Children from ten years up, school clubs and hobby beginners want to learn how a small drone works by building one. They need a mini quadcopter kit with its 2.4 GHz remote. The buyer builds the craft at a table with one small screwdriver, without soldering or liquid glue. The remote comes assembled. A corner broken in a crash must be replaceable with the same screwdriver.

It flies indoors over hard floors and lives in a toy box. The remote uses AAA cells (IEC R03), reached only with a tool, and opening it must leave no loose fastener. Buyers expect to see an aerial on it.

Two accessories follow. One is a 3 g camera with a three-pole 1.25 mm plug. The other is a phone holder, which hooks on two catches 7.6 mm wide and 86 mm apart on the remote's lower edge.

The maker is a toy firm with its own design office and assembly lines. Its suppliers cover press work, plastics, machining, electronics, printing, wire goods, castings and packaging.

| Target | Limit |
|---|---|
| Volume | 50,000 kits a year |
| Cost ex works, boxed | €12 |
| Craft, blades turning | within 150 x 150 x 40 mm |
| Craft ready to fly | 50 g at most |
| Craft supply | 3.7 V nominal, 17 W on average |
| Lift at full throttle, 3.7 V | 1.4 times the weight, camera included |
| Flight time | 6 minutes |
| Radio reach | 30 m |
| Remote overall | within 155 x 130 x 45 mm |
| Hard landing | 5 N upwards under one corner |
| Remote's carrying grip | 30 N, square to the face |
| Tip of the visible aerial | 20 N sideways |
| Top of a control stick | 20 N sideways |

**Design reasoning**

**1. Set the lift from a mass budget.** Motors take 14 g; cell, leads and plugs 14 g; frame and tray 11 g; flight board 4 g; propellers 1.6 g; guards 3.9 g. That is 48.5 g, or about 12 g a rotor in a hover. With the camera, the climb target is 1.4 x 51.5 = 72 g, about 18 g a rotor.

**2. Drive each propeller directly from a brushed motor.** A brushless motor needs a three-phase bridge: 24 power transistors in all, against four here. The cost aim rules that out. A geared brushed motor could turn a larger, slower propeller, but adds four gear pairs and shafts for a beginner to align. I take 7 x 20 mm coreless motors with 1 mm shafts, in two hands.

**3. Size the propeller between heat and voltage.** I estimate that a 63.5 mm propeller lifts 18 g at 16,500 rpm for 1.16 mN·m; a thrust stand must confirm it.
- Hover: 16,500 x √(12/18) = 13,500 rpm and 0.77 mN·m, against 1.0 rated. At 0.74 mN·m per ampere that is about 1.05 A, or 1.2 W in 1.1 ohm.
- Full throttle at 3.7 V: 16,750 rpm, 1.2 mN·m and 74 g from four. The motor draws 1.7 A, above its 1.4 A rating, so this is for climbs of seconds.
- The 150 mm limit would admit propellers of almost 68 mm in their guards. Torque for equal lift grows with diameter, so winding heat rises by (68/63.5)² = 1.15.
- A similar 45 mm propeller needs about 32,900 rpm for 72 g. That takes 2.5 V of back-EMF plus 1.3 V in the winding, 3.8 V in all, while the loaded cell gives about 3.4 V.

Motors 50 mm from the centre stand 70.7 mm apart. The discs clear each other by 7.2 mm.

Bare blades can hurt a child, so each disc has a guard. Its ring must keep within 3.6 mm of the disc, half the gap to the next; it is 0.9 mm thick and stands 2.5 mm off the blades' tips. Four spokes under the blades lead to a collar, which grips the motor can by three crush ribs and rests on its top. The rings pass 1.1 mm over the cell and leave 10 mm over the latch's end for a fingertip; the spokes keep clear of the cell's way. The estimated lift allows 74/1.4 - 3 - 44.6 = 5.3 g for all four guards, and they take 3.9 g.

**4. Make the arms separate.** A one-piece cross saves joints, but one broken corner scraps it. Instead, four equal ABS arms, 7.6 x 4 mm, push into sleeves of a centre frame. Each sleeve is 0.15 mm higher than its arm, so it goes in by hand; one screw then draws the arm up against the roof.

The landing load acts 54 mm from the centre. Where the pocket under the board's ear thins the arm, 24 mm out, the moment is 5 x 30.15 = 151 N·mm. On a section modulus of about 11 mm³ that gives 14 MPa, against roughly 40 MPa for ABS.

**5. Hold the motor by ribs.** Three crush ribs at 6.8 mm grip the 7 mm can. Between them the cup stands at least 0.4 mm clear, which leaves air round the hot can. Ledges back it up while the propeller is pressed on. A slit toward the arm lets the leads up. The cup's slanted lower end is the landing foot.

**6. Stack the craft on four screws.** Each 1.4 x 10 mm screw passes arm, sleeve roof and flight board, and reaches 3.4 mm into a tray post. Two dowels, out of line, allow board and tray only one way round. The cell slides under two hoops, against a stop, until a sprung latch rises. A foam pad lifts it against the hoops and leaves 0.6 mm below for swelling.

**7. Limit the current at the board.** The controller's firmware, still to be written, is to hold each motor to 2 A, the rating of its plug. Four motors then draw 8 A at most, through 9 A power pins from a 500 mAh, 20 C (10 A) cell. Motor leads go up the slit to plugs on the board's ears. Two fingers under the tray grip the power leads, and the camera lead hangs free.

By the same firmware, the rotors are to stay still when the cell is plugged in. Both shoulder keys, held for a second, are to start them. Both keys pressed again are to stop them at once, and so is half a second without signal.

**8. Let the remote's board trap the controls.** Eight trim keys and the power slider lie in the front shell, each with a flange or plate wider than its hole. Six screws fix the board behind them. Separate retainers would add pieces and screws. The shoulder keys are held between the two shells.

**9. Stop the thumb at the shell.** Each stick is a bought two-axis module with its own centring springs and 30° of tilt. The dome's post meets the window's rim at 28.3°, before the module's stop. With 20 N at the post's tip, 21.8 mm from the pivot, and the rim 17.2 mm from it, the rim takes 25 N and the pivot about 5 N. At the rim, 20 N x 4.6 mm on about 14 mm³ bends the post with 7 MPa, against 40 for ABS.

**10. Keep the working aerial inside.** A quarter wave at 2.4 GHz is 31 mm, so the wire fits in the case. The visible stub is an empty ABS shell. At its root, 20 N x 28 mm on about 60 mm³ gives 9 to 10 MPa. A wedge flange holds it between wall and ribs, and the rear shell closes the notch.

**11. Use three AAA cells.** The radio runs at 3.0 V behind a diode. Two cells give a nominal 3.0 V before the diode, so they fall short. The door hooks in by two tongues and keeps its screw captive.

**Making, at 50,000 kits**
- ABS frame, arms, guards, tray, shells, door, stub, lugs, domes, keys and slider: injection moulded. Deep walls are drafted and bosses cored. The arm is drawn along its cup; steel rising through the frame's floor forms the sleeve roofs. Neither needs a slide.
- Propellers: moulded in PP, which bends where ABS would chip.
- Cell contacts: stamped DC01 steel, nickel plated. Springs: coiled wire.
- Pad: die-cut foam. Boards: FR4, four layers in the craft and two in the remote.
- Bought: motors, cells, plugs, switches, stick modules and tapping screws.

**Assembly of the craft, by the buyer**
1. Push in the arms, then the motors, like lead colours on a diagonal.
2. Lay on board and tray, stick on the pad, and drive four screws from below.
3. Plug in the motors and slide in the cell.
4. Press a guard on each motor, then the propellers: one tick for red and blue leads, two for white and black.
5. Join the power plug last.

To replace an arm, pull the power plug, pull off the propeller and its guard, unplug the motor, undo one screw and pull the arm out. Then press the motor into the new arm, and guard and propeller back on the motor.

**Assembly of the remote, at the factory**
1. With the front shell face down, put in stub, keys and slider.
2. Screw in the finished board, which carries the domes.
3. Fit contacts and leads to the rear shell, solder the leads to the board, close the case and drive four screws.
4. Snap on the lugs; put in the cells and screw on the door.

**Check against the brief**

| Target | Verdict |
|---|---|
| 50,000 a year | met: every made piece has a volume process |
| €12 | not costed; parts, labour and box are to be priced before release; brushed motors, one shared arm and slide-free arm and frame moulds serve it |
| Craft size | met: 141 x 141 x 36 mm over the guards |
| 50 g | 48.5 g by estimate with guards; to be weighed |
| 3.7 V, 17 W | voltage met; in a hover the motors' 4 x 1.05 A, pulsed on for about 69 % of the time, take 2.9 A x 3.7 V = 10.7 W; the average is to be tested |
| Lift 1.4 | to be tested; by estimate 74/51.5 = 1.44 with guards and camera, which leaves 1.9 g of lift for what the spokes and arms block |
| 6 minutes | to be tested; 1.85 Wh at 17 W is 6.5 minutes |
| 30 m | to be tested |
| Remote size | met: 139 x 116 x 39 mm over stub, lugs and sticks |
| Landing, 5 N | arm met by calculation, 14 MPa; sleeve to be tested |
| Grip, 30 N | to be tested |
| Aerial, 20 N | stub met by calculation; its seat to be tested |
| Stick, 20 N | post met by calculation, 7 MPa; rim and module to be tested |
| Screwdriver-only build and repair | tool met: four equal screws, no solder or liquid glue; pressing on motors, guards and propellers with a child's hand is to be tested; moving a motor and its guard to a new arm by hand is to be tested |
| Cells behind a tool, captive screw | met: one screw shuts the door, and its 2.2 mm thread can't slip back through the door's 1.8 mm hole |
| Camera plug, holder catches | met in size: three poles at 1.25 mm, lugs 7.6 mm wide and 86 mm apart; the holder's grip is to be tested |
| Hard floors, toy box | not shown; craft and remote are to be drop-tested and pressed among other toys |

One weak spot can hurt a child and must be mended. Pulling the power plug is the craft's only switch, so starting, and stopping on command or on a lost signal, depend on firmware that is still to be written.

Two more weak spots must be mended too, and the first of them can also hurt a child.
- The guards keep fingers off the blades' tips, but not off the blades from above or below. The blades are of PP, which bends, and the board is to stop all four rotors when one is blocked for half a second; that too depends on the firmware still to be written. The guards need closer bars above and below the discs, for which the estimated lift leaves 5.3 - 3.9 = 1.4 g at most; what spokes, arms and bars block comes off the same reserve.
- Full throttle overloads the motors, so long climbs shorten their life. The firmware must bring them back to 1.4 A after a time that a heat test sets, or stronger motors must be found.

Open points; all hold up the release:
- guards: to be weighed, then their grip and stiffness, the lift and the flight time tested with them
- the 2 A limit, starting and stopping, also when a rotor is blocked: to be programmed and tested
- fingers at the blades and overloaded motors: to be mended as above
- cost: parts, labour and box to be priced
- the other tests named in the table: to be done

design.py (build123d, millimetres) builds the pieces and their assembly, and ends with product, the parts list, where each made piece names the folder of its shop programs. Its other words: bodies: what moves as one, the first standing still; joins: how the copies of a body hold; joints: a tree, each at 0 in the pose drawn; holds_by: the pair that keeps a setting, or hand, or load; stops: copies that meet at the end of a range; cables: drawn only; order: each copy with the way it comes from, and how far; show: about six seconds of the product at work; beside: lies by the product; limbs: a latch, tab or flap that bends as part of its piece; yearly: how many are made in a year; spec: the ratings, loads, sizes and flows of such a product; turn: leaves its place by turning; drives: what moves each axis; balances: it walks, flies, swims or balances. Part 1 of 3:

FILE: design.py
import math

from build123d import *


# ---------------------------------------------------------------- craft
# Rotors 1 to 4: upper left, upper right, lower right, lower left. 1 and 3 (A) turn clockwise, 2 and 4 (B) anticlockwise.
MOTOR_R = 50
ARM_ANGLES = (135, 45, -45, -135)
BLADE_ANGLES = (122, 65, 115, 80)
DRAFT = 1
LEAST_DRAFT = 0.7

# Coreless motor 7 x 20
CAN_D, CAN_L, CAN_NOSE = 7, 20, 2.5
SHAFT_D, SHAFT_OUT = 1, 5
MOTOR_SEAT = 7.6
MOTOR_TOP = MOTOR_SEAT + CAN_L

# Propeller
PROP_D = 63.5
HUB_D, HUB_H, HUB_GAP = 4.6, 7.4, 1
HUB_BORE, HUB_BORE_H = 0.95, SHAFT_OUT - HUB_GAP  # across flats; pressed on the 1 mm shaft until it bottoms
BLADE_Z = 3.4
BLADE_EDGE = 0.55
# radius, leading edge, trailing edge, blade angle, thickness
BLADE = [(1.2, 1.5, -1.5, 28, 1.3), (4, 2.2, -2.2, 27, 1.15), (8, 3.1, -3.1, 24, 1.05), (12, 3.8, -3.8, 20, 1), (16, 4.1, -4.1, 17, 0.95), (20, 4.1, -4.1, 15, 0.9),
         (24, 3.7, -3.7, 13, 0.9), (27.5, 3.1, -3.1, 12, 0.9), (30, 2.4, -2.3, 11, 0.85), (31.2, 1.6, -1.5, 11, 0.8), (PROP_D / 2, 0.6, -0.5, 11, 0.75)]
CAMBER = 0.04
TICK_R, TICK_PITCH, TICK_W, TICK_L, TICK_H = 10, 2.5, 0.7, 3.6, 0.15  # one tick marks A (red and blue leads), two mark B (white and black)

# Guard round each propeller, on top of its motor
GUARD_R, GUARD_T, GUARD_H, GUARD_Z = 35.2, 0.9, 3.2, 2.6  # the ring keeps to its half of the gap between the discs, and passes over the cell
GUARD_COLLAR_D, GUARD_GRIP_L, GUARD_LIP_D, GUARD_LIP = 9.8, 4.5, 5.2, 0.8
GUARD_SPOKE_W, GUARD_SPOKE_H = 1, 1.5

# Arm with its motor cup
ARM_W, ARM_H, ARM_Z, ARM_WALL = 7.6, 4, 8.5, 1.4
ARM_TOP = ARM_Z + ARM_H
HEEL_R, LEAD_IN = 6.5, 0.5  # the root ends so far from the craft's middle
POCKET_FROM, POCKET_TO, POCKET_W, POCKET_H = 24, 29, 5.4, 1
ROOT_CORES, ROOT_CORE_W, CHANNEL_H = [(8, 11.2), (15.6, 20.2)], 2.4, 2.4  # cored from below
RELIEF_W, RELIEF_H = 3.6, 0.7  # under the socket's pins
EJECTOR_R, EJECTOR_OFF, EJECTOR_D = 40, 2.3, 1.7
SLOT_FROM, SLOT_W = 37.5, 1.8
GUSSET_L, GUSSET_H = 4.5, 3.5
CUP_D, CUP_BORE, CUP_TOP = 10.3, 8, 19.5
FOOT_FLAT, FOOT_SLANT = 1, 45
CUP_RIB_W, CUP_GRIP, CUP_LEDGE = 1, 6.8, 2.4  # crush ribs in the slit cup grip the 7 mm can

# Centre frame
FRAME_W, FRAME_L, FRAME_WALL = 30.5, 35, 1.2
FLOOR_PLAY = 0.15  # under the arms, which slide in by hand and are drawn up against their roofs
FLOOR_Z = ARM_Z - FLOOR_PLAY
FRAME_Z = FLOOR_Z - FRAME_WALL
NOSE_W, NOSE_TO = 9.5, 22
# Each arm is pushed into a sleeve, whose roof and floor take its bending; the board stands clear above them.
SLEEVE_TO, SLEEVE_PLAY, ROOF_FROM, ROOF_TO, SHUT_OFF = 21, 0.08, 11, 18.2, 3
GATE_ROOM, GATE_ROOM_W = 0.5, 2.8  # a niche in the sleeve's end takes the gate mark on the arm's heel
ROOF_TOP = ARM_TOP + FRAME_WALL
STACK_PITCH = 19  # screws through arms, roofs, board and tray
STACK_R = STACK_PITCH / math.sqrt(2)
DOWELS = [(13.4, 2.6), (-13.4, -4.6)]  # out of line, so that board and tray go on one way only
DOWEL_D, DOWEL_TOP, DOWEL_FOOT_D, DOWEL_PLAY = 1.6, 18, 2.6, 0.15
VENT = 2 * (HEEL_R - GATE_ROOM - FRAME_WALL)
CRAFT_SCREW, CRAFT_SCREW_L, CRAFT_CLEAR, CRAFT_PILOT = 1.4, 10, 1.6, 1.1

# Flight board, with an ear over each arm
FC_SIDE, FC_T, EAR_TO = 27, 1, 26
FC_Z = ROOF_TOP + 0.4  # on four pads
FC_TOP = FC_Z + FC_T
SOCKET_R, SOCKET_OFF = 22.6, 1.2
LAMP_R, LAMP_OFF = 23, 2.2
SOCKET_L, SOCKET_W, SOCKET_H, SOCKET_PITCH = 4.25, 3.2, 4.2, 1.25  # 1.25 mm PicoBlade pattern
SOCKET_PINS = (SOCKET_PITCH / 2, -SOCKET_PITCH / 2)  # plus (red or white lead), switched minus
MOTOR_PLUG_TOP, PLUG_GRIP = 6, 0.04
POWER_PADS = [(1.8, -11.2), (-1.8, -11.2)]  # plus, minus
CAMERA_PADS = [(11.8, 0.2), (11.8, -1.6), (11.8, -3.4)]  # plus, minus, trigger
AERIAL_PAD = (-12.1, -1.6)
SOCKET_HOLE, POWER_HOLE, CAMERA_HOLE = 0.5, 1.1, 0.7

# Battery tray and cell
TRAY_W, TRAY_CORNER, TRAY_T, TRAY_TOP = 30.5, 7, 1.1, 20
POST_D, DOWEL_BOSS_H = 3.4, 2.6
HOOP_W, HOOP_PITCH, HOOP_Y, HOOP_T = 4.3, 9.2, 0.7, 0.95
CELL_W, CELL_L, CELL_T, CELL_Y, CELL_TAPE = 20, 35.5, 8.5, 1.6, 8
HOOP_OVER, HOOP_PLAY = 22.8, 0.3
CELL_SWELL, CELL_END_PLAY = 0.6, 0.15  # room under the cell and at each end
CELL_Z = TRAY_TOP + CELL_SWELL
PAD_L, PAD_W, PAD_T, PAD_SQUEEZE = 14, 4, 2, 0.6  # foam between the hoops lifts the cell against their crowns
PAD_Z = CELL_Z + PAD_SQUEEZE - PAD_T
STOP_W, STOP_H = 10, 3.6  # behind the cell
LATCH_W, LATCH_CATCH, LATCH_RAMP, LATCH_BAR, LATCH_SPAN = 5, 1.5, 3, 2, 13  # before the cell, on a torsion bar; 2 N press it down
LATCH_SWING, LATCH_DIP, LATCH_REST_Y, LATCH_REST_L = 10, 2.25, 20.1, 2.6  # pressed down, it lands on a rib in the frame's nose before its bar yields
LEAD_GRIP, LEAD_GRIP_Y, FINGER, FINGER_L = 2.7, -14.5, 1.4, 2.6  # two fingers pinch the power leads

# Plugs that hang on their leads
POWER_PLUG_AT, POWER_PLUG_TURN = (-28, -1.5, 19), 107
POWER_PIN_D, POWER_PIN_L = 1, 3.8  # solid round contacts, as in BT2.0 plugs
CAMERA_PLUG_AT, CAMERA_PLUG_TURN = (49.3, -11.4, 7.5), 58

# ---------------------------------------------------------------- remote
# Its own frame: the back on z = 0, the antenna toward +x.
REMOTE_AT, REMOTE_TURN = (22.5, 135.2, 0), 4.8
CASE_L, CASE_W, CASE_CORNER = 106, 116, 20
SEAM, FACE, WALL, TEXTURE_DRAFT = 15, 31, 2, 3
FRONT_EDGE, REVEAL, BLEND = 14, 0.5, 0.5
REAR_EDGE = 9
RIB_T, RIB_TO, RIB_PITCH, TAB_H, TAB_PLAY = 1.1, 4.6, 56, 1.5, 0.12  # ribs in the rear shell that locate the front
CORNER_X, CORNER_Y = CASE_L / 2 - CASE_CORNER, CASE_W / 2 - CASE_CORNER

STICK_X, STICK_Y = 19.8, 31
STICK_TILT, MODULE_TILT = 28.3, 30  # the stem meets the window's rim before the module's own stop
WELL_D, WELL_STEP_D, WELL_STEP, WELL_DEPTH = 33.5, 30, 0.8, 2.2
WINDOW, WINDOW_CORNER, BEZEL_W, BEZEL_H = 21, 7.5, 1.2, 2
WINDOW_Z = FACE - WELL_DEPTH - 0.4  # where it is narrowest
DOME_R, DOME_T = 15, 1.2
DOME_RIM_R, DOME_RIM_Z = 14.5, 2.9
DOME_BORE, DOME_GRIP, DOME_RIB_D = 3.1, 2.8, 0.7  # three crush ribs grip the 3 mm lever
STEM_D, STEM_BORE, STEM_TOP = 5.6, 3.2, 21.8
PIVOT = 6  # over the board
STICK_BODY, STICK_H, GIMBAL_R, LEVER_D, LEVER_TOP = 13, 10.5, 4, 3, 13.4
STICK_LEGS = [(x, y) for x in (-6, 6) for y in (-5, 5)]
STICK_PINS = [(8.3, k * 2.5) for k in (-1, 0, 1)] + [(k * 2.5, 8.3) for k in (-1, 0, 1)]

KEY_L, KEY_W, KEY_POINT, KEY_PROUD, KEY_PLAY = 9.2, 6.2, 2.8, 1.6, 0.2
KEY_PITCH = 13.6
TRIM_X, CENTRE_KEY_X, CENTRE_KEY_Y = -2.2, 21.4, 8.8
KEYS = [(TRIM_X, s * STICK_Y + k * KEY_PITCH / 2, k * 90) for s in (1, -1) for k in (1, -1)] + \
       [(CENTRE_KEY_X + k * KEY_PITCH / 2, s * CENTRE_KEY_Y, 90 - k * 90) for s in (1, -1) for k in (1, -1)]
KEY_TRAVEL, KEY_FLANGE, KEY_FLOAT = 0.25, 1, 0.35  # the float under the shell keeps a key from being held pressed

SLIDER_X, SLIDER_L, SLIDER_W, SLIDER_TRAVEL, SLIDER_PLAY = -0.4, 15.6, 7.2, 4, 0.4
THUMB_L, THUMB_PROUD = 10.4, 2.3
SLIDER_Z, SLIDER_WALL, SLIDER_LAP = FACE - WALL - KEY_FLOAT, 1.2, 1.6  # a plate under the shell keeps the slider in
FORK_X, FORK_L, FORK_W, FORK_H, FORK_PLAY, FORK_MOUTH = 9.6, 10.2, 1.6, 3.6, 0.1, 1.8

EYE_X, EYE_W, EYE_L, EYE_H, EYE_GAP = -13.7, 3.4, 11, 3, 6
DIMPLE_L, DIMPLE_DEPTH, DIMPLE_R = 11, 1.05, 5.5
HOOD = [(31.2, 4.7), (50.4, 19.6), (54, 17.8)]
HOOD_CROWN = [(30, 31.8), (43, 31.5), (55, 29.3)]
LED_X, LED_D, LED_PITCH = 34.5, 3, 2.54

HANDLE_OUT = [(51.5, 40.5), (71.5, 25.5)]
HANDLE_IN = [(51.5, 29), (66.5, 22)]
HANDLE_T, HANDLE_SLOPE = 4.5, 30

ANTENNA_Z = SEAM + TAB_H
COLLAR_W, COLLAR_TOP, COLLAR_TO = 20, 27.2, 55
FLANGE_X, FLANGE_W = 48.9, 24  # a wedge that fills its slot; the rear shell drives it home
STUB = [(COLLAR_TO, 10.6, 6.6, 23.2), (65, 10.2, 6, 23.1), (75, 8.9, 5.1, 22.9), (84, 7, 4, 22.6)]  # x, width, height, middle
STUB_WALL = 1.1
BUTTRESS_L, BUTTRESS_T, BUTTRESS_Z, BUTTRESS_TOP = 9, 1.4, 19.2, 29.6
HOOD_WALL = WALL + 0.1

LUG_Y, LUG_W, LUG_UP, LUG_DOWN, LUG_OUT, LUG_WAIST, LUG_RIB_Z = 43, 7.6, 8.5, 12.5, 2.3, 1.5, -4
PRONG_T, PRONG_H, PRONG_PLAY, PRONG_LEAN = 1.2, 3, 0.1, 0.12  # two prongs snap behind ribs in the rear shell
BARB, BARB_AT, BARB_L = 0.55, 8.5, 1.8

SHOULDER_ANGLE, SHOULDER_D, SHOULDER_PROUD = 27, 9.4, 2
SHOULDER_FLANGE_D, SHOULDER_FLANGE_AT, SHOULDER_TIP = 11.4, 3.4, 6.6

# Transmitter board and fastenings. The board is screwed into the front shell, and so keeps keys and slider in it.
TX_T, TX_TOP, TX_FROM, TX_INSET = 1.6, SEAM - 4, -7.5, 5.5
TX_Z = TX_TOP - TX_T
TX_SCREWS = [(x, s * y) for x, y in ((-3.5, 13), (0, 47.5), (39, 32)) for s in (1, -1)]
TX_PROP = (27, 0)  # a post under the middle keys
CASE_SCREWS = [(x, s * y) for x, y in ((-35, 43), (41, 20)) for s in (1, -1)]
SCREW, SCREW_SHORT, SCREW_LONG, SCREW_CLEAR, SCREW_PILOT, SCREW_WELL = 2.2, 6.5, 9.5, 2.5, 1.75, 4.8
BOSS_D = 4.5
TX_POWER_PADS = [(-5, 7.5), (-5, -7.5)]  # plus, minus
TX_AERIAL_PAD = (45.9, -6.4)
TACT_HOLE, STICK_LEG_HOLE, STICK_PIN_HOLE, SWITCH_HOLE, WIRE_HOLE = 1.1, 1.4, 1, 1.6, 0.9
TACT_H, TACT_BODY, TACT_PINS = 13, 3.5, (6.5, 4.5)  # tactile switch 6 x 6 x 13
SIDE_TACT_PINS = [(-3.85, y, 1) for y in (-2.25, 2.25)] + [(-6.35, y, 1.3) for y in (-3.5, 3.5)]  # PTS645VL39: contacts, then bracket legs, from the plunger's tip
SWITCH_L, SWITCH_W, SWITCH_H, SWITCH_PITCH = 12.7, 6.9, 8, 4.7  # slide switch
SWITCH_LEVER = (4, 3, 4)
SWITCH_X = FORK_X + SLIDER_TRAVEL / 2

# Bay for three AAA cells (IEC R03: 10.5 x 44.5 at most, the plus pip 0.8 at least)
AAA_D, AAA_L, AAA_PIP, AAA_PITCH, AAA_Z = 10.3, 44.3, 0.8, 10.8, 7
BAY_X, BAY_W, BAY_TOP, BAY_WALL = -26.2, 32.8, 12.4, 1.4
CONTACT_T, CONTACT_H, CONTACT_CORNER, GROOVE = 0.46, 10.6, 0.5, 0.62
CONTACT_PLAY, CONTACT_BITE = 0.3, 0.22
STUD_D, STUD_H = 3, 0.8  # an embossed stud meets the plus pip, which keeps the cell 0.4 off the ribs, or centres a spring
SPRING_D, SPRING_WIRE, SPRING_FITTED, SPRING_FREE = 6, 0.5, 5.2, 8.5
BAY_L = AAA_L + SPRING_FITTED + 2 * CONTACT_T + STUD_H
DOOR_T, DOOR_LEDGE, DOOR_PLAY = 1.6, 1.2, 0.15
DOOR_END, DOOR_SCREW_Y, DOOR_TO = -BAY_L / 2 - 4.5, BAY_L / 2 + 5.6, BAY_L / 2 + 10.4
NECK_D, NECK_L, NECK_HOLE = 1.5, 1.9, 1.8  # the door's screw is driven through once and stays; undone, it lifts the door
NAIL_W, NAIL_L, NAIL_H, NAIL_LIP = 8, 3, 1.6, 0.9  # a notch for a fingernail, under the door's lip
TONGUE_W, TONGUE_PITCH, TONGUE_L = 5, 18, 1.6
TAG_W, TAG_H, PILOT_HOLE = 3.4, 6, 1.5  # the die's pilot hole is also the tag's eye
TAG_PLAY = 0.1  # in its slot, beside the radii at its root

BOTTOM = (Align.CENTER, Align.CENTER, Align.MIN)
TOP = (Align.CENTER, Align.CENTER, Align.MAX)


def polar(r, angle, across=0):
    """The point r along a line at that angle, and so far to its left."""
    c, s = math.cos(math.radians(angle)), math.sin(math.radians(angle))
    return r * c - across * s, r * s + across * c


def mirrored(half):
    """An outline that is symmetric about x, from its half on the +y side."""
    return [*half, *((x, -y) for x, y in reversed(half))][::-1]


def ear_side(angle):
    """Sockets stand on the fore or aft side of each ear, lamps on the flank side."""
    return math.copysign(1, math.sin(math.radians(2 * angle)))


SOCKETS = [(*polar(SOCKET_R, a, ear_side(a) * SOCKET_OFF), a) for a in ARM_ANGLES]
LAMPS = [(*polar(LAMP_R, a, -ear_side(a) * LAMP_OFF), a) for a in ARM_ANGLES]
STACK = [polar(STACK_R, a) for a in ARM_ANGLES]


# ================================================================ craft
def roof_steel():
    """The room of the mould's steel that rises through the floor of a sleeve along +x, to form its roof."""
    with BuildPart() as steel:
        with BuildSketch(Plane.XZ):
            lean = math.tan(math.radians(SHUT_OFF))
            low, high = lean * (ARM_TOP - FRAME_Z), lean * (FC_Z - ARM_TOP)
            Polygon((ROOF_FROM - low, FRAME_Z), (ROOF_TO + low, FRAME_Z), (ROOF_TO - high, FC_Z), (ROOF_FROM + high, FC_Z), align=None)
        extrude(amount=ARM_W / 2 + FRAME_WALL / 2, both=True)
    return steel.part


def sleeve_room():
    """For an arm's root along +x: open above at its heel and its mouth, open below under the roof.."""
    half, back, far = ARM_W / 2 + SLEEVE_PLAY, HEEL_R - SLEEVE_PLAY, SLEEVE_TO + 5
    with BuildPart() as under_roof:
        with BuildSketch(Plane.XY.offset(ARM_TOP)):
            Rectangle(far, 2 * half, align=(Align.MIN, Align.CENTER))
        extrude(amount=FRAME_Z - ARM_TOP, taper=-LEAST_DRAFT)
        add(roof_steel(), mode=Mode.INTERSECT)
    with BuildPart() as room:
        with BuildSketch(Plane.XY.offset(FLOOR_Z)):
            niche = [(back - GATE_ROOM, GATE_ROOM_W / 2), (back, GATE_ROOM_W / 2 + GATE_ROOM)]
            Polygon(*mirrored([*niche, (back, half), (SLEEVE_TO - 1, half), (SLEEVE_TO + 0.2, half + 0.3), (far, half + 0.3)]), align=None)
        extrude(amount=FC_Z - FLOOR_Z, taper=-LEAST_DRAFT)
        with BuildSketch(Plane.XZ):  # ramps on to the floor at the heel and the mouth
            for edge, end in ((ROOF_FROM, ROOF_FROM), (SLEEVE_TO, far)):
                Polygon((edge - 1, FLOOR_Z), (edge, FLOOR_Z - 0.3), (end + 0.1, FLOOR_Z - 0.3), (end + 0.1, FLOOR_Z), align=None)
        extrude(amount=half, both=True)
        add(roof_steel(), mode=Mode.SUBTRACT)
        add(under_roof.part)
    return room.part


def make_centre_frame():
    with BuildPart() as frame:
        with BuildSketch(Plane.XY.offset(FRAME_Z)) as plan:
            RectangleRounded(FRAME_W, FRAME_L, 2.5)
            with Locations((0, NOSE_TO / 2)):
                RectangleRounded(NOSE_W, NOSE_TO, 2)
        extrude(amount=ARM_TOP - FRAME_Z, taper=DRAFT)
        with BuildSketch(Plane.XY.offset(FLOOR_Z)):
            add(plan.sketch_local)
            offset(amount=-FRAME_WALL - 0.05, kind=Kind.INTERSECTION)
        extrude(amount=ARM_TOP - FLOOR_Z, taper=-DRAFT, mode=Mode.SUBTRACT)
        with BuildSketch(Plane.XY.offset(FRAME_Z)):  # the sleeves' walls run right across, as the craft's spars
            with PolarLocations(0, 2, 45, 180):
                Rectangle(2 * SLEEVE_TO, ARM_W + 2 * (SLEEVE_PLAY + FRAME_WALL) + 0.2)
        extrude(amount=ROOF_TOP - FRAME_Z, taper=LEAST_DRAFT)
        with PolarLocations(0, 4, 45):
            add(sleeve_room(), mode=Mode.SUBTRACT)
        with BuildSketch(Plane.XY.offset(FLOOR_Z)):  # a rib stops the cell's latch
            with Locations((0, LATCH_REST_Y)):
                Rectangle(FRAME_WALL, LATCH_REST_L)
        extrude(amount=TRAY_TOP - TRAY_T - LATCH_DIP - FLOOR_Z, taper=LEAST_DRAFT)
        with Locations(*[(x, y, ROOF_TOP) for x, y in STACK]):  # pads under the board
            Cylinder(POST_D / 2, FC_Z - ROOF_TOP, align=BOTTOM)
        with Locations(*[(x, y, FC_Z) for x, y in STACK]):
            Hole(CRAFT_CLEAR / 2, FC_Z - ARM_TOP)
        with Locations(*[(x, y, FLOOR_Z) for x, y in DOWELS]):
            Cone(DOWEL_FOOT_D / 2 + 0.07, DOWEL_FOOT_D / 2, ROOF_TOP - FLOOR_Z, align=BOTTOM)
        with Locations(*[(x, y, ROOF_TOP) for x, y in DOWELS]):
            Cone(DOWEL_D / 2, DOWEL_D / 2 - 0.05, DOWEL_TOP - ROOF_TOP, align=BOTTOM)
        chamfer(frame.edges().group_by(Axis.Z)[-1], 0.3)
        with BuildSketch(Plane.XY.offset(FRAME_Z)):
            Circle(VENT / 2 - 0.1)
        extrude(amount=ROOF_TOP - FRAME_Z, taper=-LEAST_DRAFT, mode=Mode.SUBTRACT)
    return frame.part


def cup_rib():
    """A crush rib for the can, with a lead-in at its top and a ledge at its foot."""
    crest, wall = CUP_GRIP / 2, CUP_BORE / 2 + 0.3
    with BuildPart() as rib:
        for z, x, root in ((MOTOR_SEAT, crest, 2 * CUP_RIB_W), (CUP_TOP - 1.2, crest, CUP_RIB_W), (CUP_TOP - 0.1, wall - 0.25, CUP_RIB_W - 0.1)):
            with BuildSketch(Plane.XY.offset(z)):
                Polygon(*mirrored([(x, root / 5), (wall, root / 2)]), align=None)
        loft(ruled=True)
        with Locations(((CUP_LEDGE + wall) / 2, 0, MOTOR_SEAT)):
            Box(wall - CUP_LEDGE, 2 * CUP_RIB_W, 1.2, align=TOP)
    return rib.part


def make_arm():
    """The origin is on the floor under the motor; the root points to -x."""
    heel, inner = HEEL_R - MOTOR_R, ARM_W - 2 * ARM_WALL
    with BuildPart() as arm:
        with BuildSketch(Plane.XY.offset(ARM_Z)) as plan:
            Rectangle(-heel, ARM_W, align=(Align.MAX, Align.CENTER))
            chamfer(plan.vertices().group_by(Axis.X)[0], LEAD_IN)
        extrude(amount=ARM_H, taper=DRAFT)
        with BuildSketch(Plane.XZ):  # lead-in under the sleeve's roof
            Polygon((heel, ARM_TOP - LEAD_IN), (heel + 2 * LEAD_IN, ARM_TOP), (heel, ARM_TOP), align=None)
        extrude(amount=ARM_W, both=True, mode=Mode.SUBTRACT)
        for side in (1, -1):  # gussets up to the cup
            with BuildSketch(Plane.XZ.offset(side * (ARM_W / 2 - 0.1))):
                Polygon((-CUP_D / 2 - GUSSET_L + 1.5, ARM_TOP), (-2.5, ARM_TOP), (-2.5, ARM_TOP + GUSSET_H), align=None)
            extrude(amount=-side * 0.95)
        with BuildSketch(Plane.XY.offset(ARM_Z)) as cup:
            Circle(CUP_D / 2)
        extrude(amount=CUP_TOP - ARM_Z, taper=LEAST_DRAFT)
        extrude(cup.sketch, amount=-ARM_Z, taper=LEAST_DRAFT)
        with BuildSketch(Plane.XY.offset(ARM_Z)):  # cores under the root, and a channel under the outer half
            for start, end, width in (*((*span, ROOT_CORE_W) for span in ROOT_CORES), (POCKET_TO + ARM_WALL, MOTOR_R - CUP_D / 2 - 0.6, inner)):
                with Locations(((start + end) / 2 - MOTOR_R, 0)):
                    RectangleRounded(end - start, width, 0.8)
        extrude(amount=CHANNEL_H, taper=DRAFT, mode=Mode.SUBTRACT)
        with BuildSketch(Plane.XY.offset(ARM_TOP)):  # pocket under the ear's tip
            with Locations(((POCKET_FROM + POCKET_TO) / 2 - MOTOR_R, 0)):
                RectangleRounded(POCKET_TO - POCKET_FROM, POCKET_W, 0.5)
        extrude(amount=-POCKET_H, taper=DRAFT, mode=Mode.SUBTRACT)
        with Locations((SOCKET_R - MOTOR_R + 0.5, 0, ARM_TOP)):
            Box(RELIEF_W, RELIEF_W, RELIEF_H, align=TOP, mode=Mode.SUBTRACT)
        with Locations(*[(EJECTOR_R - MOTOR_R, s * EJECTOR_OFF, ARM_TOP) for s in (1, -1)]):  # ejector marks
            Hole(EJECTOR_D / 2, 0.12)
        with Locations((STACK_R - MOTOR_R, 0, ARM_TOP)):  # its screw pins it in the sleeve and draws it against the roof
            Hole(CRAFT_CLEAR / 2)
        with BuildSketch(Plane.XY.offset(MOTOR_SEAT)) as bore:
            Circle(CUP_BORE / 2 - 0.1)
        extrude(amount=CUP_TOP - MOTOR_SEAT, taper=-LEAST_DRAFT, mode=Mode.SUBTRACT)
        extrude(bore.sketch, amount=-MOTOR_SEAT, taper=-LEAST_DRAFT, mode=Mode.SUBTRACT)
        with PolarLocations(0, 3, -120):
            add(cup_rib())
        with BuildSketch(Plane.XY.offset(ARM_Z)) as slot:  # the slot runs on through the cup's wall, for the leads
            with Locations(((SLOT_FROM - MOTOR_R) / 2, 0)):
                SlotOverall(MOTOR_R - SLOT_FROM, SLOT_W)
        extrude(amount=CUP_TOP - ARM_Z, taper=-LEAST_DRAFT, mode=Mode.SUBTRACT)
        extrude(slot.sketch, amount=-ARM_Z, taper=-LEAST_DRAFT, mode=Mode.SUBTRACT)
        with BuildSketch(Plane.XZ):  # the outer side of the cup is the foot
            Polygon((FOOT_FLAT, 0), (FOOT_FLAT - 8, 8 * math.tan(math.radians(FOOT_SLANT))), (FOOT_FLAT - 8, 0), align=None)
        extrude(amount=CUP_D, both=True, mode=Mode.SUBTRACT)
    return arm.part


def blade_line(row, hand, share):
    """The point of a blade section's mean line, from the trailing edge (0) to the leading edge (1)."""
    _, lead, trail, angle, _ = row
    y = trail + share * (lead - trail)
    return hand * y, BLADE_Z + y * math.tan(math.radians(angle)) + 4 * CAMBER * (lead - trail) * (share * (1 - share) - 0.15)


def propeller(hand, ticks):
    """hand 1 lifts when it turns anticlockwise, -1 clockwise; the ticks on one blade tell them apart."""
    with BuildPart() as blade:
        for row in BLADE:
            tail, mid, nose = (Vector(blade_line(row, hand, share)) for share in (0, 0.5, 1))
            edge, crown = Vector(0, BLADE_EDGE / 2), Vector(0, row[4] / 2)
            with BuildSketch(Plane.YZ.offset(row[0])):
                with BuildLine():
                    ThreePointArc(tail + edge, mid + crown, nose + edge)
                    Line(nose + edge, nose - edge)
                    Spline(nose - edge, mid - crown, tail - edge)
                    Line(tail - edge, tail + edge)
                make_face()
        loft()
    with BuildPart() as mark:
        with Locations(*[(TICK_R + k * TICK_PITCH, 0) for k in range(ticks)]):
            Box(TICK_W, TICK_L, HUB_H, align=BOTTOM)
        with Locations((0, 0, TICK_H)):
            add(blade.part, mode=Mode.INTERSECT)
    with BuildPart() as prop:
        with BuildSketch(Plane.XZ):
            r = HUB_D / 2
            with BuildLine():
                Polyline((r - 0.05, HUB_H - r), (r, BLADE_Z), (r - 0.1, 0), (HUB_BORE / 2 + 0.3, 0), (HUB_BORE / 2 - 0.1, 0.4), (0, 0.4), (0, HUB_H))
                RadiusArc((0, HUB_H), (r - 0.05, HUB_H - r), r + 0.05)
            make_face()
        revolve(axis=Axis.Z)
        with BuildSketch():  # six flats grip the shaft and yield into the corners, which spares the hub
            RegularPolygon(HUB_BORE / 2, 6, major_radius=False)
        extrude(amount=HUB_BORE_H, mode=Mode.SUBTRACT)
        with PolarLocations(0, 2, 0):
            add(blade.part)
        add(mark.part, rotation=(0, 0, 90 + 90 * hand))
    return prop.part


def make_propeller_a():
    return propeller(-1, 1)


def make_propeller_b():
    return propeller(1, 2)


def make_guard():
    """The origin is on top of the motor can, where the collar's lip rests."""
    bore, collar, inner, foot = CUP_BORE / 2, GUARD_COLLAR_D / 2, GUARD_R - GUARD_T, GUARD_LIP - GUARD_SPOKE_H
    with BuildPart() as spoke:  # under the blades, then up to the ring beyond their tips
        with BuildSketch(Plane.XZ):
            middle = inner + GUARD_T / 2
            Polygon((collar - 0.5, foot), (inner - 0.6, foot), (middle, GUARD_Z), (middle, GUARD_Z + 2), (inner - 1.4, GUARD_LIP), (collar - 0.5, GUARD_LIP), align=None)
        extrude(amount=GUARD_SPOKE_W / 2, both=True)
    with BuildPart() as guard:
        with BuildSketch(Plane.XZ):
            Polygon((bore, -GUARD_GRIP_L), (collar, -GUARD_GRIP_L), (collar, GUARD_LIP), (GUARD_LIP_D / 2, GUARD_LIP), (GUARD_LIP_D / 2, 0), (bore, 0), align=None)
            Polygon((inner, GUARD_Z), (GUARD_R, GUARD_Z), (GUARD_R - 0.05, GUARD_Z + GUARD_H), (inner + 0.05, GUARD_Z + GUARD_H), align=None)
        revolve(axis=Axis.Z)
        with PolarLocations(0, 4):
            add(spoke.part)
        with BuildSketch(Plane.XY.offset(-GUARD_GRIP_L)):  # crush ribs, as in the arm's cup
            with PolarLocations(0, 3):
                Polygon(*mirrored([(CUP_GRIP / 2, CUP_RIB_W / 5), (bore + 0.3, CUP_RIB_W / 2)]), align=None)
        extrude(amount=GUARD_GRIP_L + 0.1)
    return guard.part


HOOPS = [(0, HOOP_Y + s * HOOP_PITCH / 2) for s in (1, -1)]
LATCH_ROOT = HOOPS[0][1] + HOOP_W / 2 + 0.2 + LATCH_BAR


def hoop_windows():
    """Each hoop is formed through a window in the plate, with a lead-in under its crown."""
    crown = CELL_Z + CELL_T
    with BuildPart() as windows:
        with BuildSketch(Plane.XY.offset(TRAY_TOP - TRAY_T)):
            with Locations(*HOOPS):
                Rectangle(CELL_W + 2 * HOOP_PLAY, HOOP_W + 0.4)
        extrude(amount=crown + 0.3 - TRAY_TOP + TRAY_T, taper=1.5)
        with BuildSketch(Plane.YZ):
            for _, y in HOOPS:
                Polygon((y - HOOP_W / 2, crown), (y + HOOP_W / 2 - 1.2, crown), (y + HOOP_W / 2 - 0.1, crown + 0.3), (y - HOOP_W / 2, crown + 0.3), align=None)
        extrude(amount=CELL_W, both=True, mode=Mode.SUBTRACT)
    return windows.part


def make_battery_tray():
    under, rear, front = TRAY_TOP - TRAY_T, *(CELL_Y + s * (CELL_L / 2 + CELL_END_PLAY) for s in (-1, 1))
    with BuildPart() as tray:
        with BuildSketch(Plane.XY.offset(under)) as plate:
            Rectangle(TRAY_W, TRAY_W)
            chamfer(plate.vertices(), TRAY_CORNER + 1)
            fillet(plate.vertices(), 1.5)
        extrude(amount=TRAY_T)
        fillet(tray.faces().sort_by(Axis.Z)[-1].edges(), 0.4)
        with BuildSketch(Plane.XY.offset(TRAY_TOP)):
            with Locations(*HOOPS):
                Rectangle(HOOP_OVER, HOOP_W)
        extrude(amount=CELL_SWELL + CELL_T + HOOP_T, taper=1.5)
        fillet(tray.edges().filter_by(Axis.Y).group_by(Axis.Z)[-1], 1)
        add(hoop_windows(), mode=Mode.SUBTRACT)
        with Locations((0, HOOP_Y, PAD_Z)):  # the strip between the hoops dips for the pad
            Box(PAD_L + 0.4 + 2 * TRAY_T, PAD_W + 0.5, TRAY_T, align=TOP)
            Box(PAD_L + 0.4, HOOP_PITCH, TRAY_TOP - PAD_Z, align=BOTTOM, mode=Mode.SUBTRACT)
        with BuildSketch(Plane.XY.offset(under)):  # the latch is free on both sides
            with Locations(*[(s * (LATCH_SPAN + LATCH_W) / 4, LATCH_ROOT) for s in (1, -1)]):
                RectangleRounded((LATCH_SPAN - LATCH_W) / 2, TRAY_W / 2, 0.8, align=(Align.CENTER, Align.MIN))
        extrude(amount=TRAY_T, mode=Mode.SUBTRACT)
        with BuildSketch(Plane.YZ):  # latch
            catch, tip = CELL_Z + LATCH_CATCH, front + LATCH_RAMP
            Polygon((LATCH_ROOT, under), (tip, under), (tip, TRAY_TOP), (front + 0.6, catch), (front, catch), (front, TRAY_TOP), (LATCH_ROOT, TRAY_TOP), align=None)
        extrude(amount=LATCH_W / 2, both=True)
        with BuildSketch(Plane.XY.offset(under)):  # stop
            with Locations((0, rear)):
                Rectangle(STOP_W, 2 * FRAME_WALL + 1, align=(Align.CENTER, Align.MIN))
        extrude(amount=TRAY_T)
        with BuildSketch(Plane.XY.offset(under)):
            with Locations((0, rear + 0.03)):
                Rectangle(STOP_W + 0.1, FRAME_WALL + 0.1, align=(Align.CENTER, Align.MAX))
        extrude(amount=TRAY_T + STOP_H, taper=LEAST_DRAFT)

        # posts that clamp the board, bosses for the frame's dowels, and the leads' grip
        for places, length in ((STACK, under - FC_TOP), (DOWELS, DOWEL_BOSS_H)):
            with BuildSketch(Plane.XY.offset(under)):
                with Locations(*places):
                    Circle(POST_D / 2)
            extrude(amount=-length, taper=LEAST_DRAFT)
        with BuildSketch(Plane.XY.offset(under)):
            with Locations(*[(s * (LEAD_GRIP + FINGER) / 2, LEAD_GRIP_Y) for s in (1, -1)]):
                Rectangle(FINGER, FINGER)
        extrude(amount=-FINGER_L, taper=DRAFT)
        for places, mouth, d in ((STACK, FC_TOP, CRAFT_PILOT), (DOWELS, under - DOWEL_BOSS_H, DOWEL_D)):
            with Locations(*[(x, y, mouth) for x, y in places]):
                Cylinder(d / 2, under + 0.15 - mouth, align=BOTTOM, mode=Mode.SUBTRACT)
                Cone(d / 2 + 0.3, d / 2, 0.3, align=BOTTOM, mode=Mode.SUBTRACT)
    return tray.part


def make_cell_pad():
    """Self-adhesive EVA foam, at its free thickness.."""
    with BuildPart() as pad:
        Box(PAD_L, PAD_W, PAD_T, align=BOTTOM)
    return pad.part


def flight_board_outline():
    with BuildSketch() as outline:
        Rectangle(FC_SIDE, FC_SIDE)
        with PolarLocations(EAR_TO / 2, 4, 45):
            Rectangle(EAR_TO, ARM_W)
        fillet(outline.vertices(), 1)
        with Locations(*DOWELS):
            Circle((DOWEL_D + DOWEL_PLAY) / 2, mode=Mode.SUBTRACT)
    return outline.sketch


def make_flight_board():
    with BuildPart() as board:
        with BuildSketch():
            add(flight_board_outline())
            with Locations(*STACK):
                Circle(CRAFT_CLEAR / 2, mode=Mode.SUBTRACT)
            with Locations(*[Location((x, y), a) for x, y, a in SOCKETS]):
                with GridLocations(SOCKET_PITCH, 0, 2, 1):
                    Circle(SOCKET_HOLE / 2, mode=Mode.SUBTRACT)
            with Locations(*POWER_PADS):
                Circle(POWER_HOLE / 2, mode=Mode.SUBTRACT)
            with Locations(*CAMERA_PADS, AERIAL_PAD):
                Circle(CAMERA_HOLE / 2, mode=Mode.SUBTRACT)
        extrude(amount=FC_T)
    return board.part


def make_motor_can():
    with BuildPart() as can:
        Cylinder(CAN_D / 2, CAN_L, align=TOP)
        fillet(can.edges().group_by(Axis.Z)[-1], 0.4)
        with Locations((0, 0, 0.2)):
            Cylinder(CAN_NOSE / 2, 0.6)
        with Locations((0, 0, -CAN_L)):
            Cylinder(CAN_D / 2 - 0.4, 0.4, mode=Mode.SUBTRACT)
            Cylinder(CAN_D / 2 - 0.5, 0.2, align=BOTTOM)  # the brush cap is flush with the rim
        with PolarLocations(CAN_D * 0.3, 3, 90):
            Hole(0.35, 0.6)
        with Locations((0, 0, 0.5)):
            Hole(SHAFT_D / 2 + 0.03, CAN_L - 1.5)
    return can.part


def make_motor_shaft():
    with BuildPart() as shaft:
        with Locations((0, 0, SHAFT_OUT)):
            Cylinder(SHAFT_D / 2, SHAFT_OUT + CAN_L - 3, align=TOP)
        chamfer(shaft.edges().group_by(Axis.Z)[-1], 0.1)
    return shaft.part


def make_motor_socket():
    with BuildPart() as socket:
        Box(SOCKET_L, SOCKET_W, SOCKET_H, align=BOTTOM)
        with Locations((0, 0, SOCKET_H)):
            Box(SOCKET_L - 0.9, SOCKET_W - 0.9, 3, align=TOP, mode=Mode.SUBTRACT)
            with Locations((0, SOCKET_W / 2 - 0.25, 0)):
                Box(1.2, 0.6, 3, align=TOP, mode=Mode.SUBTRACT)  # keyway
        with GridLocations(SOCKET_PITCH, 0, 2, 1):
            Box(0.3, 0.3, 2.3, align=TOP)
    return socket.part


def make_motor_plug():
    with BuildPart() as plug:
        with Locations((0, 0, SOCKET_H)):
            Box(SOCKET_L - 0.9 + PLUG_GRIP, SOCKET_W - 0.9 + PLUG_GRIP, 3, align=TOP)
            Box(SOCKET_L, SOCKET_W, MOTOR_PLUG_TOP - SOCKET_H, align=BOTTOM)
            with Locations((0, SOCKET_W / 2 - 0.3, 0)):
                Box(1.1, 0.5, 2.6, align=TOP)  # key
        with Locations((0, 0, MOTOR_PLUG_TOP)):
            with GridLocations(SOCKET_PITCH, 0, 2, 1):
                Box(0.9, 1.4, 1.2, align=TOP, mode=Mode.SUBTRACT)
    return plug.part


def make_cell():
    """The pouch; its taped end lies toward +y."""
    with BuildPart() as cell:
        with Locations((0, -CELL_TAPE / 2)):
            Box(CELL_W, CELL_L - CELL_TAPE, CELL_T, align=BOTTOM)
        fillet(cell.edges().filter_by(Axis.Y), 1.8)
        fillet(cell.faces().sort_by(Axis.Y)[0].edges(), 1.2)
        with Locations(*[(s * CELL_W / 2, -CELL_TAPE / 2, CELL_T / 2) for s in (1, -1)]):
            Box(0.3, CELL_L - CELL_TAPE - 3, 0.2, mode=Mode.SUBTRACT)  # edge of the folded seam
    return cell.part


def make_cell_end():
    """The protection board under its tape."""
    with BuildPart() as end:
        with Locations((0, (CELL_L - CELL_TAPE) / 2)):
            Box(CELL_W, CELL_TAPE, CELL_T, align=BOTTOM)
        fillet(end.edges().filter_by(Axis.Y), 1.8)
        fillet(end.faces().sort_by(Axis.Y)[-1].edges(), 1.2)
    return end.part


def make_battery_plug():
    """Two sleeves for round 1 mm pins, 2.0 apart; it enters the socket toward -x."""
    with BuildPart() as plug:
        with Locations((0.5, 0, 0)):
            Box(10, 5.6 + PLUG_GRIP, 3.6 + PLUG_GRIP)
        with Locations((-2.25, 0, 2)):
            Box(4.5, 1.2, 0.5)  # polarising rib
        with Locations(*[(5.5, s, 0) for s in (1, -1)]):
            Box(3, 1.7, 2.2, mode=Mode.SUBTRACT)
        with Locations(*[(-4.5, s, 0) for s in (1, -1)]):
            Cylinder(POWER_PIN_D / 2, 2 * POWER_PIN_L + 1, rotation=(0, 90, 0), mode=Mode.SUBTRACT)
    return plug.part


def make_power_socket():
    """Two round 1 mm pins, 2.0 apart; its mouth is on x = 0."""
    with BuildPart() as socket:
        with Locations((-3.75, 0, 0.2)):
            Box(7.5, 8.4, 5.4)
        fillet(socket.edges().filter_by(Axis.X), 0.5)
        with Locations((-10.25, 0, 0)):
            Box(5.5, 5.6, 3.6)
        with Locations((-2.25, 0, 0)):
            Box(4.5, 5.6, 3.6, mode=Mode.SUBTRACT)
            with Locations((0, 0, 2)):
                Box(4.5, 1.4, 0.7, mode=Mode.SUBTRACT)
        with Locations(*[(-13, s, 0) for s in (1, -1)]):
            Box(3, 1.7, 2.2, mode=Mode.SUBTRACT)
        with Locations(*[(POWER_PIN_L / 2 - 4.5, s, 0) for s in (1, -1)]):
            Cylinder(POWER_PIN_D / 2, POWER_PIN_L, rotation=(0, 90, 0))
    return socket.part


def make_camera_plug():
    """Three poles at 1.25 mm; the wires enter on x = 0."""
    with BuildPart() as plug:
        with Locations((2, 0, 0)):
            Box(4, 5, 2.6)
        with Locations((5.8, 0, 0)):
            Box(3.6, 6.4, 3.4)
        with Locations((7.6, 0, 0)):
            Box(6, 5, 2.2, mode=Mode.SUBTRACT)
        with Locations((5.8, 0, 1.4)):
            Box(1.4, 1, 0.8, mode=Mode.SUBTRACT)
        with GridLocations(0, SOCKET_PITCH, 1, 3):
            Box(2, 1.1, 1.4, mode=Mode.SUBTRACT)
    return plug.part


def tapping_screw(d, length, captive=False):
    with BuildPart() as screw:
        with BuildSketch(Plane.XZ):
            head = 0.96 * d
            shank = [(NECK_D / 2, 0), (NECK_D / 2, -NECK_L), (d / 2, -NECK_L)] if captive else [(d / 2, 0)]
            with BuildLine():
                Polyline((head, 0.48 * d), (head, 0), *shank, (d / 2, 0.8 * d - length), (0.1 * d, -length), (0, -length), (0, 0.83 * d), (0.64 * d, 0.83 * d))
                RadiusArc((0.64 * d, 0.83 * d), (head, 0.48 * d), 0.4 * d)
            make_face()
        revolve(axis=Axis.Z)
        with BuildSketch(Plane.XY.offset(0.83 * d)):  # cross recess
            Rectangle(d, 0.22 * d)
            Rectangle(0.22 * d, d)
        extrude(amount=-0.45 * d, mode=Mode.SUBTRACT)
    return screw.part


# ================================================================ remote
def case_half(way, inset=0):
    """The solid form of the front (1) or rear (-1) half, or of its room."""
    height, edge = (FACE - SEAM, FRONT_EDGE) if way > 0 else (SEAM, REAR_EDGE)
    with BuildPart() as half:
        with BuildSketch(Plane.XY.offset(SEAM)):
            RectangleRounded(CASE_L - 2 * inset, CASE_W - 2 * inset, CASE_CORNER - inset)
        extrude(amount=height - inset, taper=TEXTURE_DRAFT)
        fillet(half.faces().sort_by(Axis.Z)[-1].edges(), edge - inset)
        if way < 0:
            mirror(about=Plane.XY.offset(SEAM), mode=Mode.REPLACE)
    return half.part


def hood(inset=0):
    """The raised plate that carries the antenna, or its room."""
    with BuildPart() as body:
        with BuildSketch(Plane.XY.offset(SEAM)) as plan:
            Polygon(*mirrored(HOOD), align=None)
            offset(amount=-inset, kind=Kind.INTERSECTION)
            fillet(plan.vertices(), 2.5 - inset)
        extrude(amount=FACE + 2 - SEAM, taper=DRAFT)
        with BuildSketch(Plane.XZ):
            with BuildLine():
                crown = ThreePointArc(*[(x, z - inset) for x, z in HOOD_CROWN])
                Polyline(crown @ 1, (HOOD_CROWN[-1][0], FACE + 3), (HOOD_CROWN[0][0], FACE + 3), crown @ 0)
            make_face()
        extrude(amount=CASE_W / 2, both=True, mode=Mode.SUBTRACT)
        if not inset:
            fillet(body.faces().sort_by(Axis.Z)[-1].edges(), BLEND)
    return body.part


HANDLE_PLANE = Plane((CASE_L / 2 + 0.5, 0, SEAM), x_dir=(math.cos(math.radians(HANDLE_SLOPE)), 0, -math.sin(math.radians(HANDLE_SLOPE))),
                     z_dir=(math.sin(math.radians(HANDLE_SLOPE)), 0, math.cos(math.radians(HANDLE_SLOPE))))


def handle():
    """A bail that slopes back from the top edge; it is cored from below."""
    half = [((x - HANDLE_PLANE.origin.X) / math.cos(math.radians(HANDLE_SLOPE)), y) for x, y in (*HANDLE_OUT, *HANDLE_IN)]
    root, bar, inner_root, inner_bar = half
    outline = [(root[0], -root[1]), (bar[0], -bar[1]), bar, root, inner_root, inner_bar, (inner_bar[0], -inner_bar[1]), (inner_root[0], -inner_root[1])]
    with BuildPart() as bail:
        for inset, lean, height, mode in ((0, 0.35, HANDLE_T, Mode.ADD), (1.5, 0.1, HANDLE_T - 1.6, Mode.SUBTRACT)):
            for rise, more in ((0, 0), (height, lean)):
                with BuildSketch(Plane(HANDLE_PLANE.origin + (0, 0, rise), HANDLE_PLANE.x_dir, HANDLE_PLANE.z_dir)) as plan:
                    Polygon(*outline, align=None)
                    offset(amount=-inset - more, kind=Kind.INTERSECTION)
                    if inset:
                        split(bisect_by=Plane.YZ.offset(2 + more))
                    fillet(plan.vertices().filter_by(lambda v: v.X > 10), 1.2 if inset else 2)
            loft(ruled=True, mode=mode)
    return bail.part


def key_outline(grow=0):
    with BuildSketch() as outline:
        back, shoulder, side = -KEY_L / 2, KEY_L / 2 - KEY_POINT, KEY_W / 2
        Polygon((back, -side), (shoulder, -side), (KEY_L / 2 + 0.3, 0), (shoulder, side), (back, side), align=None)
        offset(amount=grow, kind=Kind.INTERSECTION)
        fillet(outline.vertices(), max(0.9 + grow, 0.3))
    return outline.sketch


def shoulder_plane(side):
    """On the case's corner, with z pointing out along the shoulder key."""
    out = (*polar(1, side * SHOULDER_ANGLE), 0)
    x, y = polar(CASE_CORNER, side * SHOULDER_ANGLE)
    return Plane((CORNER_X + x, side * CORNER_Y + y, SEAM), x_dir=(0, 0, 1), z_dir=out)


def rib_plan(inset):
    """Two ribs on each side, from that far inside the case's edge."""
    with BuildSketch() as plan:
        with GridLocations(CASE_L - inset - RIB_TO, RIB_PITCH, 2, 2):
            Rectangle(RIB_TO - inset, RIB_T)
        with GridLocations(RIB_PITCH, CASE_W - inset - RIB_TO, 2, 2):
            Rectangle(RIB_T, RIB_TO - inset)
    return plan.sketch


def locating_ribs():
    with BuildPart() as ribs:
        with BuildSketch(Plane.XY.offset(SEAM)):
            add(rib_plan(WALL / 2))
            with Locations((-CASE_L / 2 + BARB_AT / 2, 0)):  # a rib on each side of a lug's prongs
                with GridLocations(0, 2 * LUG_Y, 1, 2):
                    with GridLocations(0, LUG_W + RIB_T + 2 * (PRONG_PLAY + PRONG_LEAN), 1, 2):
                        Rectangle(BARB_AT, RIB_T + 0.1)
        extrude(amount=-SEAM, taper=-LEAST_DRAFT)
        add(case_half(-1, WALL - 0.5), mode=Mode.INTERSECT)
        with BuildSketch(Plane.XY.offset(SEAM)):
            add(rib_plan(WALL + TAB_PLAY))
        extrude(amount=TAB_H, taper=TEXTURE_DRAFT)
    return ribs.part


def well(sunk=0):
    """The dished well round a stick, or the same form a wall lower."""
    with BuildPart() as dish:
        with BuildSketch(Plane.XZ):
            rim, step, floor = WELL_D / 2 + sunk / 2, WELL_STEP_D / 2 + sunk / 2, FACE - WELL_DEPTH - sunk
            top = FACE + 1 if not sunk else FACE - WALL + 0.3
            with BuildLine():
                Polyline((step, FACE - WELL_STEP - sunk), (rim, FACE - sunk), (rim + 0.05, top), (0, top), (0, floor), (WINDOW / 2, floor))
                RadiusArc((WINDOW / 2, floor), (step, FACE - WELL_STEP - sunk), -8)
            make_face()
        revolve(axis=Axis.Z)
    return dish.part


STICKS = [(STICK_X, s * STICK_Y) for s in (1, -1)]
KEY_PLACES = [Location((x, y), a) for x, y, a in KEYS]


def eye_window():
    with BuildPart() as window:
        with BuildSketch(Plane.XY.offset(FACE - WALL)):
            with Locations((EYE_X, 0)):
                Rectangle(EYE_W + 0.7, EYE_GAP + 0.4)
        extrude(amount=WALL + EYE_H - 1.4, taper=3)
    return window.part


def antenna_notch():
    with BuildPart() as notch:
        with BuildSketch(Plane.XY.offset(SEAM)):
            with Locations((CASE_L / 2, 0)):
                Rectangle(6, COLLAR_W + 0.6)
        extrude(amount=COLLAR_TOP + 0.1 - SEAM, taper=DRAFT)
    return notch.part


def shoulder_holes():
    with BuildPart() as holes:
        for side in (1, -1):
            with BuildSketch(shoulder_plane(side)):
                Circle(SHOULDER_D / 2 + KEY_PLAY)
            extrude(amount=4, both=True)
    return holes.part


def board_bosses():
    """They hang from the front shell.."""
    with BuildPart() as bosses:
        with BuildSketch(Plane.XY.offset(TX_TOP)):
            with Locations(*TX_SCREWS):
                Circle(BOSS_D / 2)
        extrude(amount=FACE - TX_TOP, taper=-LEAST_DRAFT)
        with Locations(*[(x, y, TX_TOP) for x, y in TX_SCREWS]):
            Cone(SCREW_PILOT / 2 + 0.03, SCREW_PILOT / 2 - 0.16, FACE - TX_TOP, align=BOTTOM, mode=Mode.SUBTRACT)
            Cone(SCREW_CLEAR / 2, SCREW_PILOT / 2, 0.4, align=BOTTOM, mode=Mode.SUBTRACT)
        add(case_half(1, WALL - 0.5) + case_half(-1, WALL - 0.5), mode=Mode.INTERSECT)
    return bosses.part


def bezel():
    with BuildPart() as rim:
        with BuildSketch(Plane.XY.offset(FACE - WELL_DEPTH + BEZEL_H)):
            RectangleRounded(WINDOW + 2 * BEZEL_W, WINDOW + 2 * BEZEL_W, WINDOW_CORNER + BEZEL_W)
        extrude(amount=-BEZEL_H - 0.3, taper=-10)
        fillet(rim.faces().sort_by(Axis.Z)[-1].edges(), BLEND)
    return rim.part


def lanyard_eye():
    with BuildPart() as eye:
        with BuildSketch(Plane.XY.offset(FACE - 1)):
            Rectangle(EYE_W + 0.3, EYE_L + 0.8)
        with BuildSketch(Plane.XY.offset(FACE + EYE_H)):
            Rectangle(EYE_W - 0.3, EYE_L - 1.6)
        loft()
        fillet(eye.faces().sort_by(Axis.Z)[-1].edges(), BLEND)
    return eye.part


def make_front_shell():
    ceiling = FACE - WALL
    with BuildPart() as shell:
        add([case_half(1), hood(), handle()])
        add([case_half(1, WALL), hood(HOOD_WALL)], mode=Mode.SUBTRACT)

        # stick wells
        with Locations(*STICKS):
            add(well(WALL))
            add(well(), mode=Mode.SUBTRACT)
            add(bezel())
        with BuildSketch(Plane.XY.offset(WINDOW_Z)):
            with Locations(*STICKS):
                RectangleRounded(WINDOW, WINDOW, WINDOW_CORNER)
        extrude(amount=4, both=True, taper=-DRAFT, mode=Mode.SUBTRACT)
        with Locations(*[(x, y, TX_TOP + PIVOT) for x, y in STICKS]):
            Sphere(DOME_R + 0.4, mode=Mode.SUBTRACT)

        # slider window, key holes and the lamp's hole
        with BuildSketch(Plane.XY.offset(FACE + 1)):
            with Locations((SLIDER_X + (SLIDER_L + SLIDER_TRAVEL) / 2, 0)):
                RectangleRounded(SLIDER_L + SLIDER_TRAVEL + 3 * SLIDER_PLAY, SLIDER_W + 2 * SLIDER_PLAY, 0.4)
            with Locations(*KEY_PLACES):
                add(key_outline(KEY_PLAY))
            with Locations((LED_X, 0)):
                Circle(LED_D / 2 + 0.15)
        extrude(amount=-WALL - 1, mode=Mode.SUBTRACT)

        # lanyard eye over its dimple
        axis_z = FACE + DIMPLE_R - DIMPLE_DEPTH
        with BuildSketch(Plane.XZ):
            with BuildLine():
                arc = ThreePointArc((EYE_X - DIMPLE_L / 2, FACE + 0.01), (EYE_X, FACE - DIMPLE_DEPTH), (EYE_X + DIMPLE_L / 2, FACE + 0.01))
                Polyline(arc @ 1, (EYE_X + DIMPLE_L / 2, axis_z), (EYE_X - DIMPLE_L / 2, axis_z), arc @ 0)
            make_face()
        revolve(axis=Axis((0, 0, axis_z), (1, 0, 0)), mode=Mode.SUBTRACT)
        with Locations((EYE_X, 0)):
            add(lanyard_eye())
        add(eye_window(), mode=Mode.SUBTRACT)

        # the antenna slides up into a notch, between the wall and two ribs
        add(antenna_notch(), mode=Mode.SUBTRACT)
        with BuildSketch(Plane.XY.offset(BUTTRESS_Z)):
            with Locations(*[(FLANGE_X - BUTTRESS_L / 2, s * (FLANGE_W - BUTTRESS_T - 1) / 2) for s in (1, -1)]):
                Rectangle(BUTTRESS_L, BUTTRESS_T)
        extrude(amount=BUTTRESS_TOP - BUTTRESS_Z, taper=-LEAST_DRAFT)

        add(shoulder_holes(), mode=Mode.SUBTRACT)

        # bosses for the board's and the case's screws
        add(board_bosses())
        with BuildSketch(Plane.XY.offset(SEAM)):
            with Locations(*CASE_SCREWS):
                Circle(BOSS_D / 2)
        extrude(amount=ceiling + 0.6 - SEAM, taper=-LEAST_DRAFT)
        with BuildSketch(Plane.XY.offset(SEAM)):
            with Locations(*CASE_SCREWS):
                Circle(SCREW_PILOT / 2 + 0.03)
        extrude(amount=ceiling - 0.5 - SEAM, taper=LEAST_DRAFT, mode=Mode.SUBTRACT)
    return shell.part

def door_outline(grow=0):
    with BuildSketch() as outline:
        with Locations((BAY_X, (DOOR_END + DOOR_TO) / 2)):
            RectangleRounded(BAY_W + 2 * (DOOR_LEDGE + grow), DOOR_TO - DOOR_END + 2 * grow, 1.5 + grow)
    return outline.sketch


TONGUES = [BAY_X + s * TONGUE_PITCH / 2 for s in (1, -1)]
DIVIDE = AAA_PITCH / 2  # between a bridge contact and an end contact


def tongue_windows():
    """The door's tongues pass the ledge and hook over the floor."""
    with BuildPart() as windows:
        with Locations(*[(x, DOOR_END - DOOR_PLAY + 1.5, DOOR_T) for x in TONGUES]):
            Box(TONGUE_W + 0.6, 3, 2, align=BOTTOM)
        with Locations(*[(x, DOOR_END - 1.2, WALL) for x in TONGUES]):
            Box(TONGUE_W + 0.6, 3, DOOR_T, align=BOTTOM)
    return windows.part


def lug_notches():
    with BuildPart() as notches:
        with Locations(*[(-CASE_L / 2 + BARB_AT / 2, s * LUG_Y, SEAM) for s in (1, -1)]):
            Box(BARB_AT + 2, LUG_W + 2 * PRONG_PLAY, PRONG_H + 2 * PRONG_PLAY, align=TOP)
    return notches.part
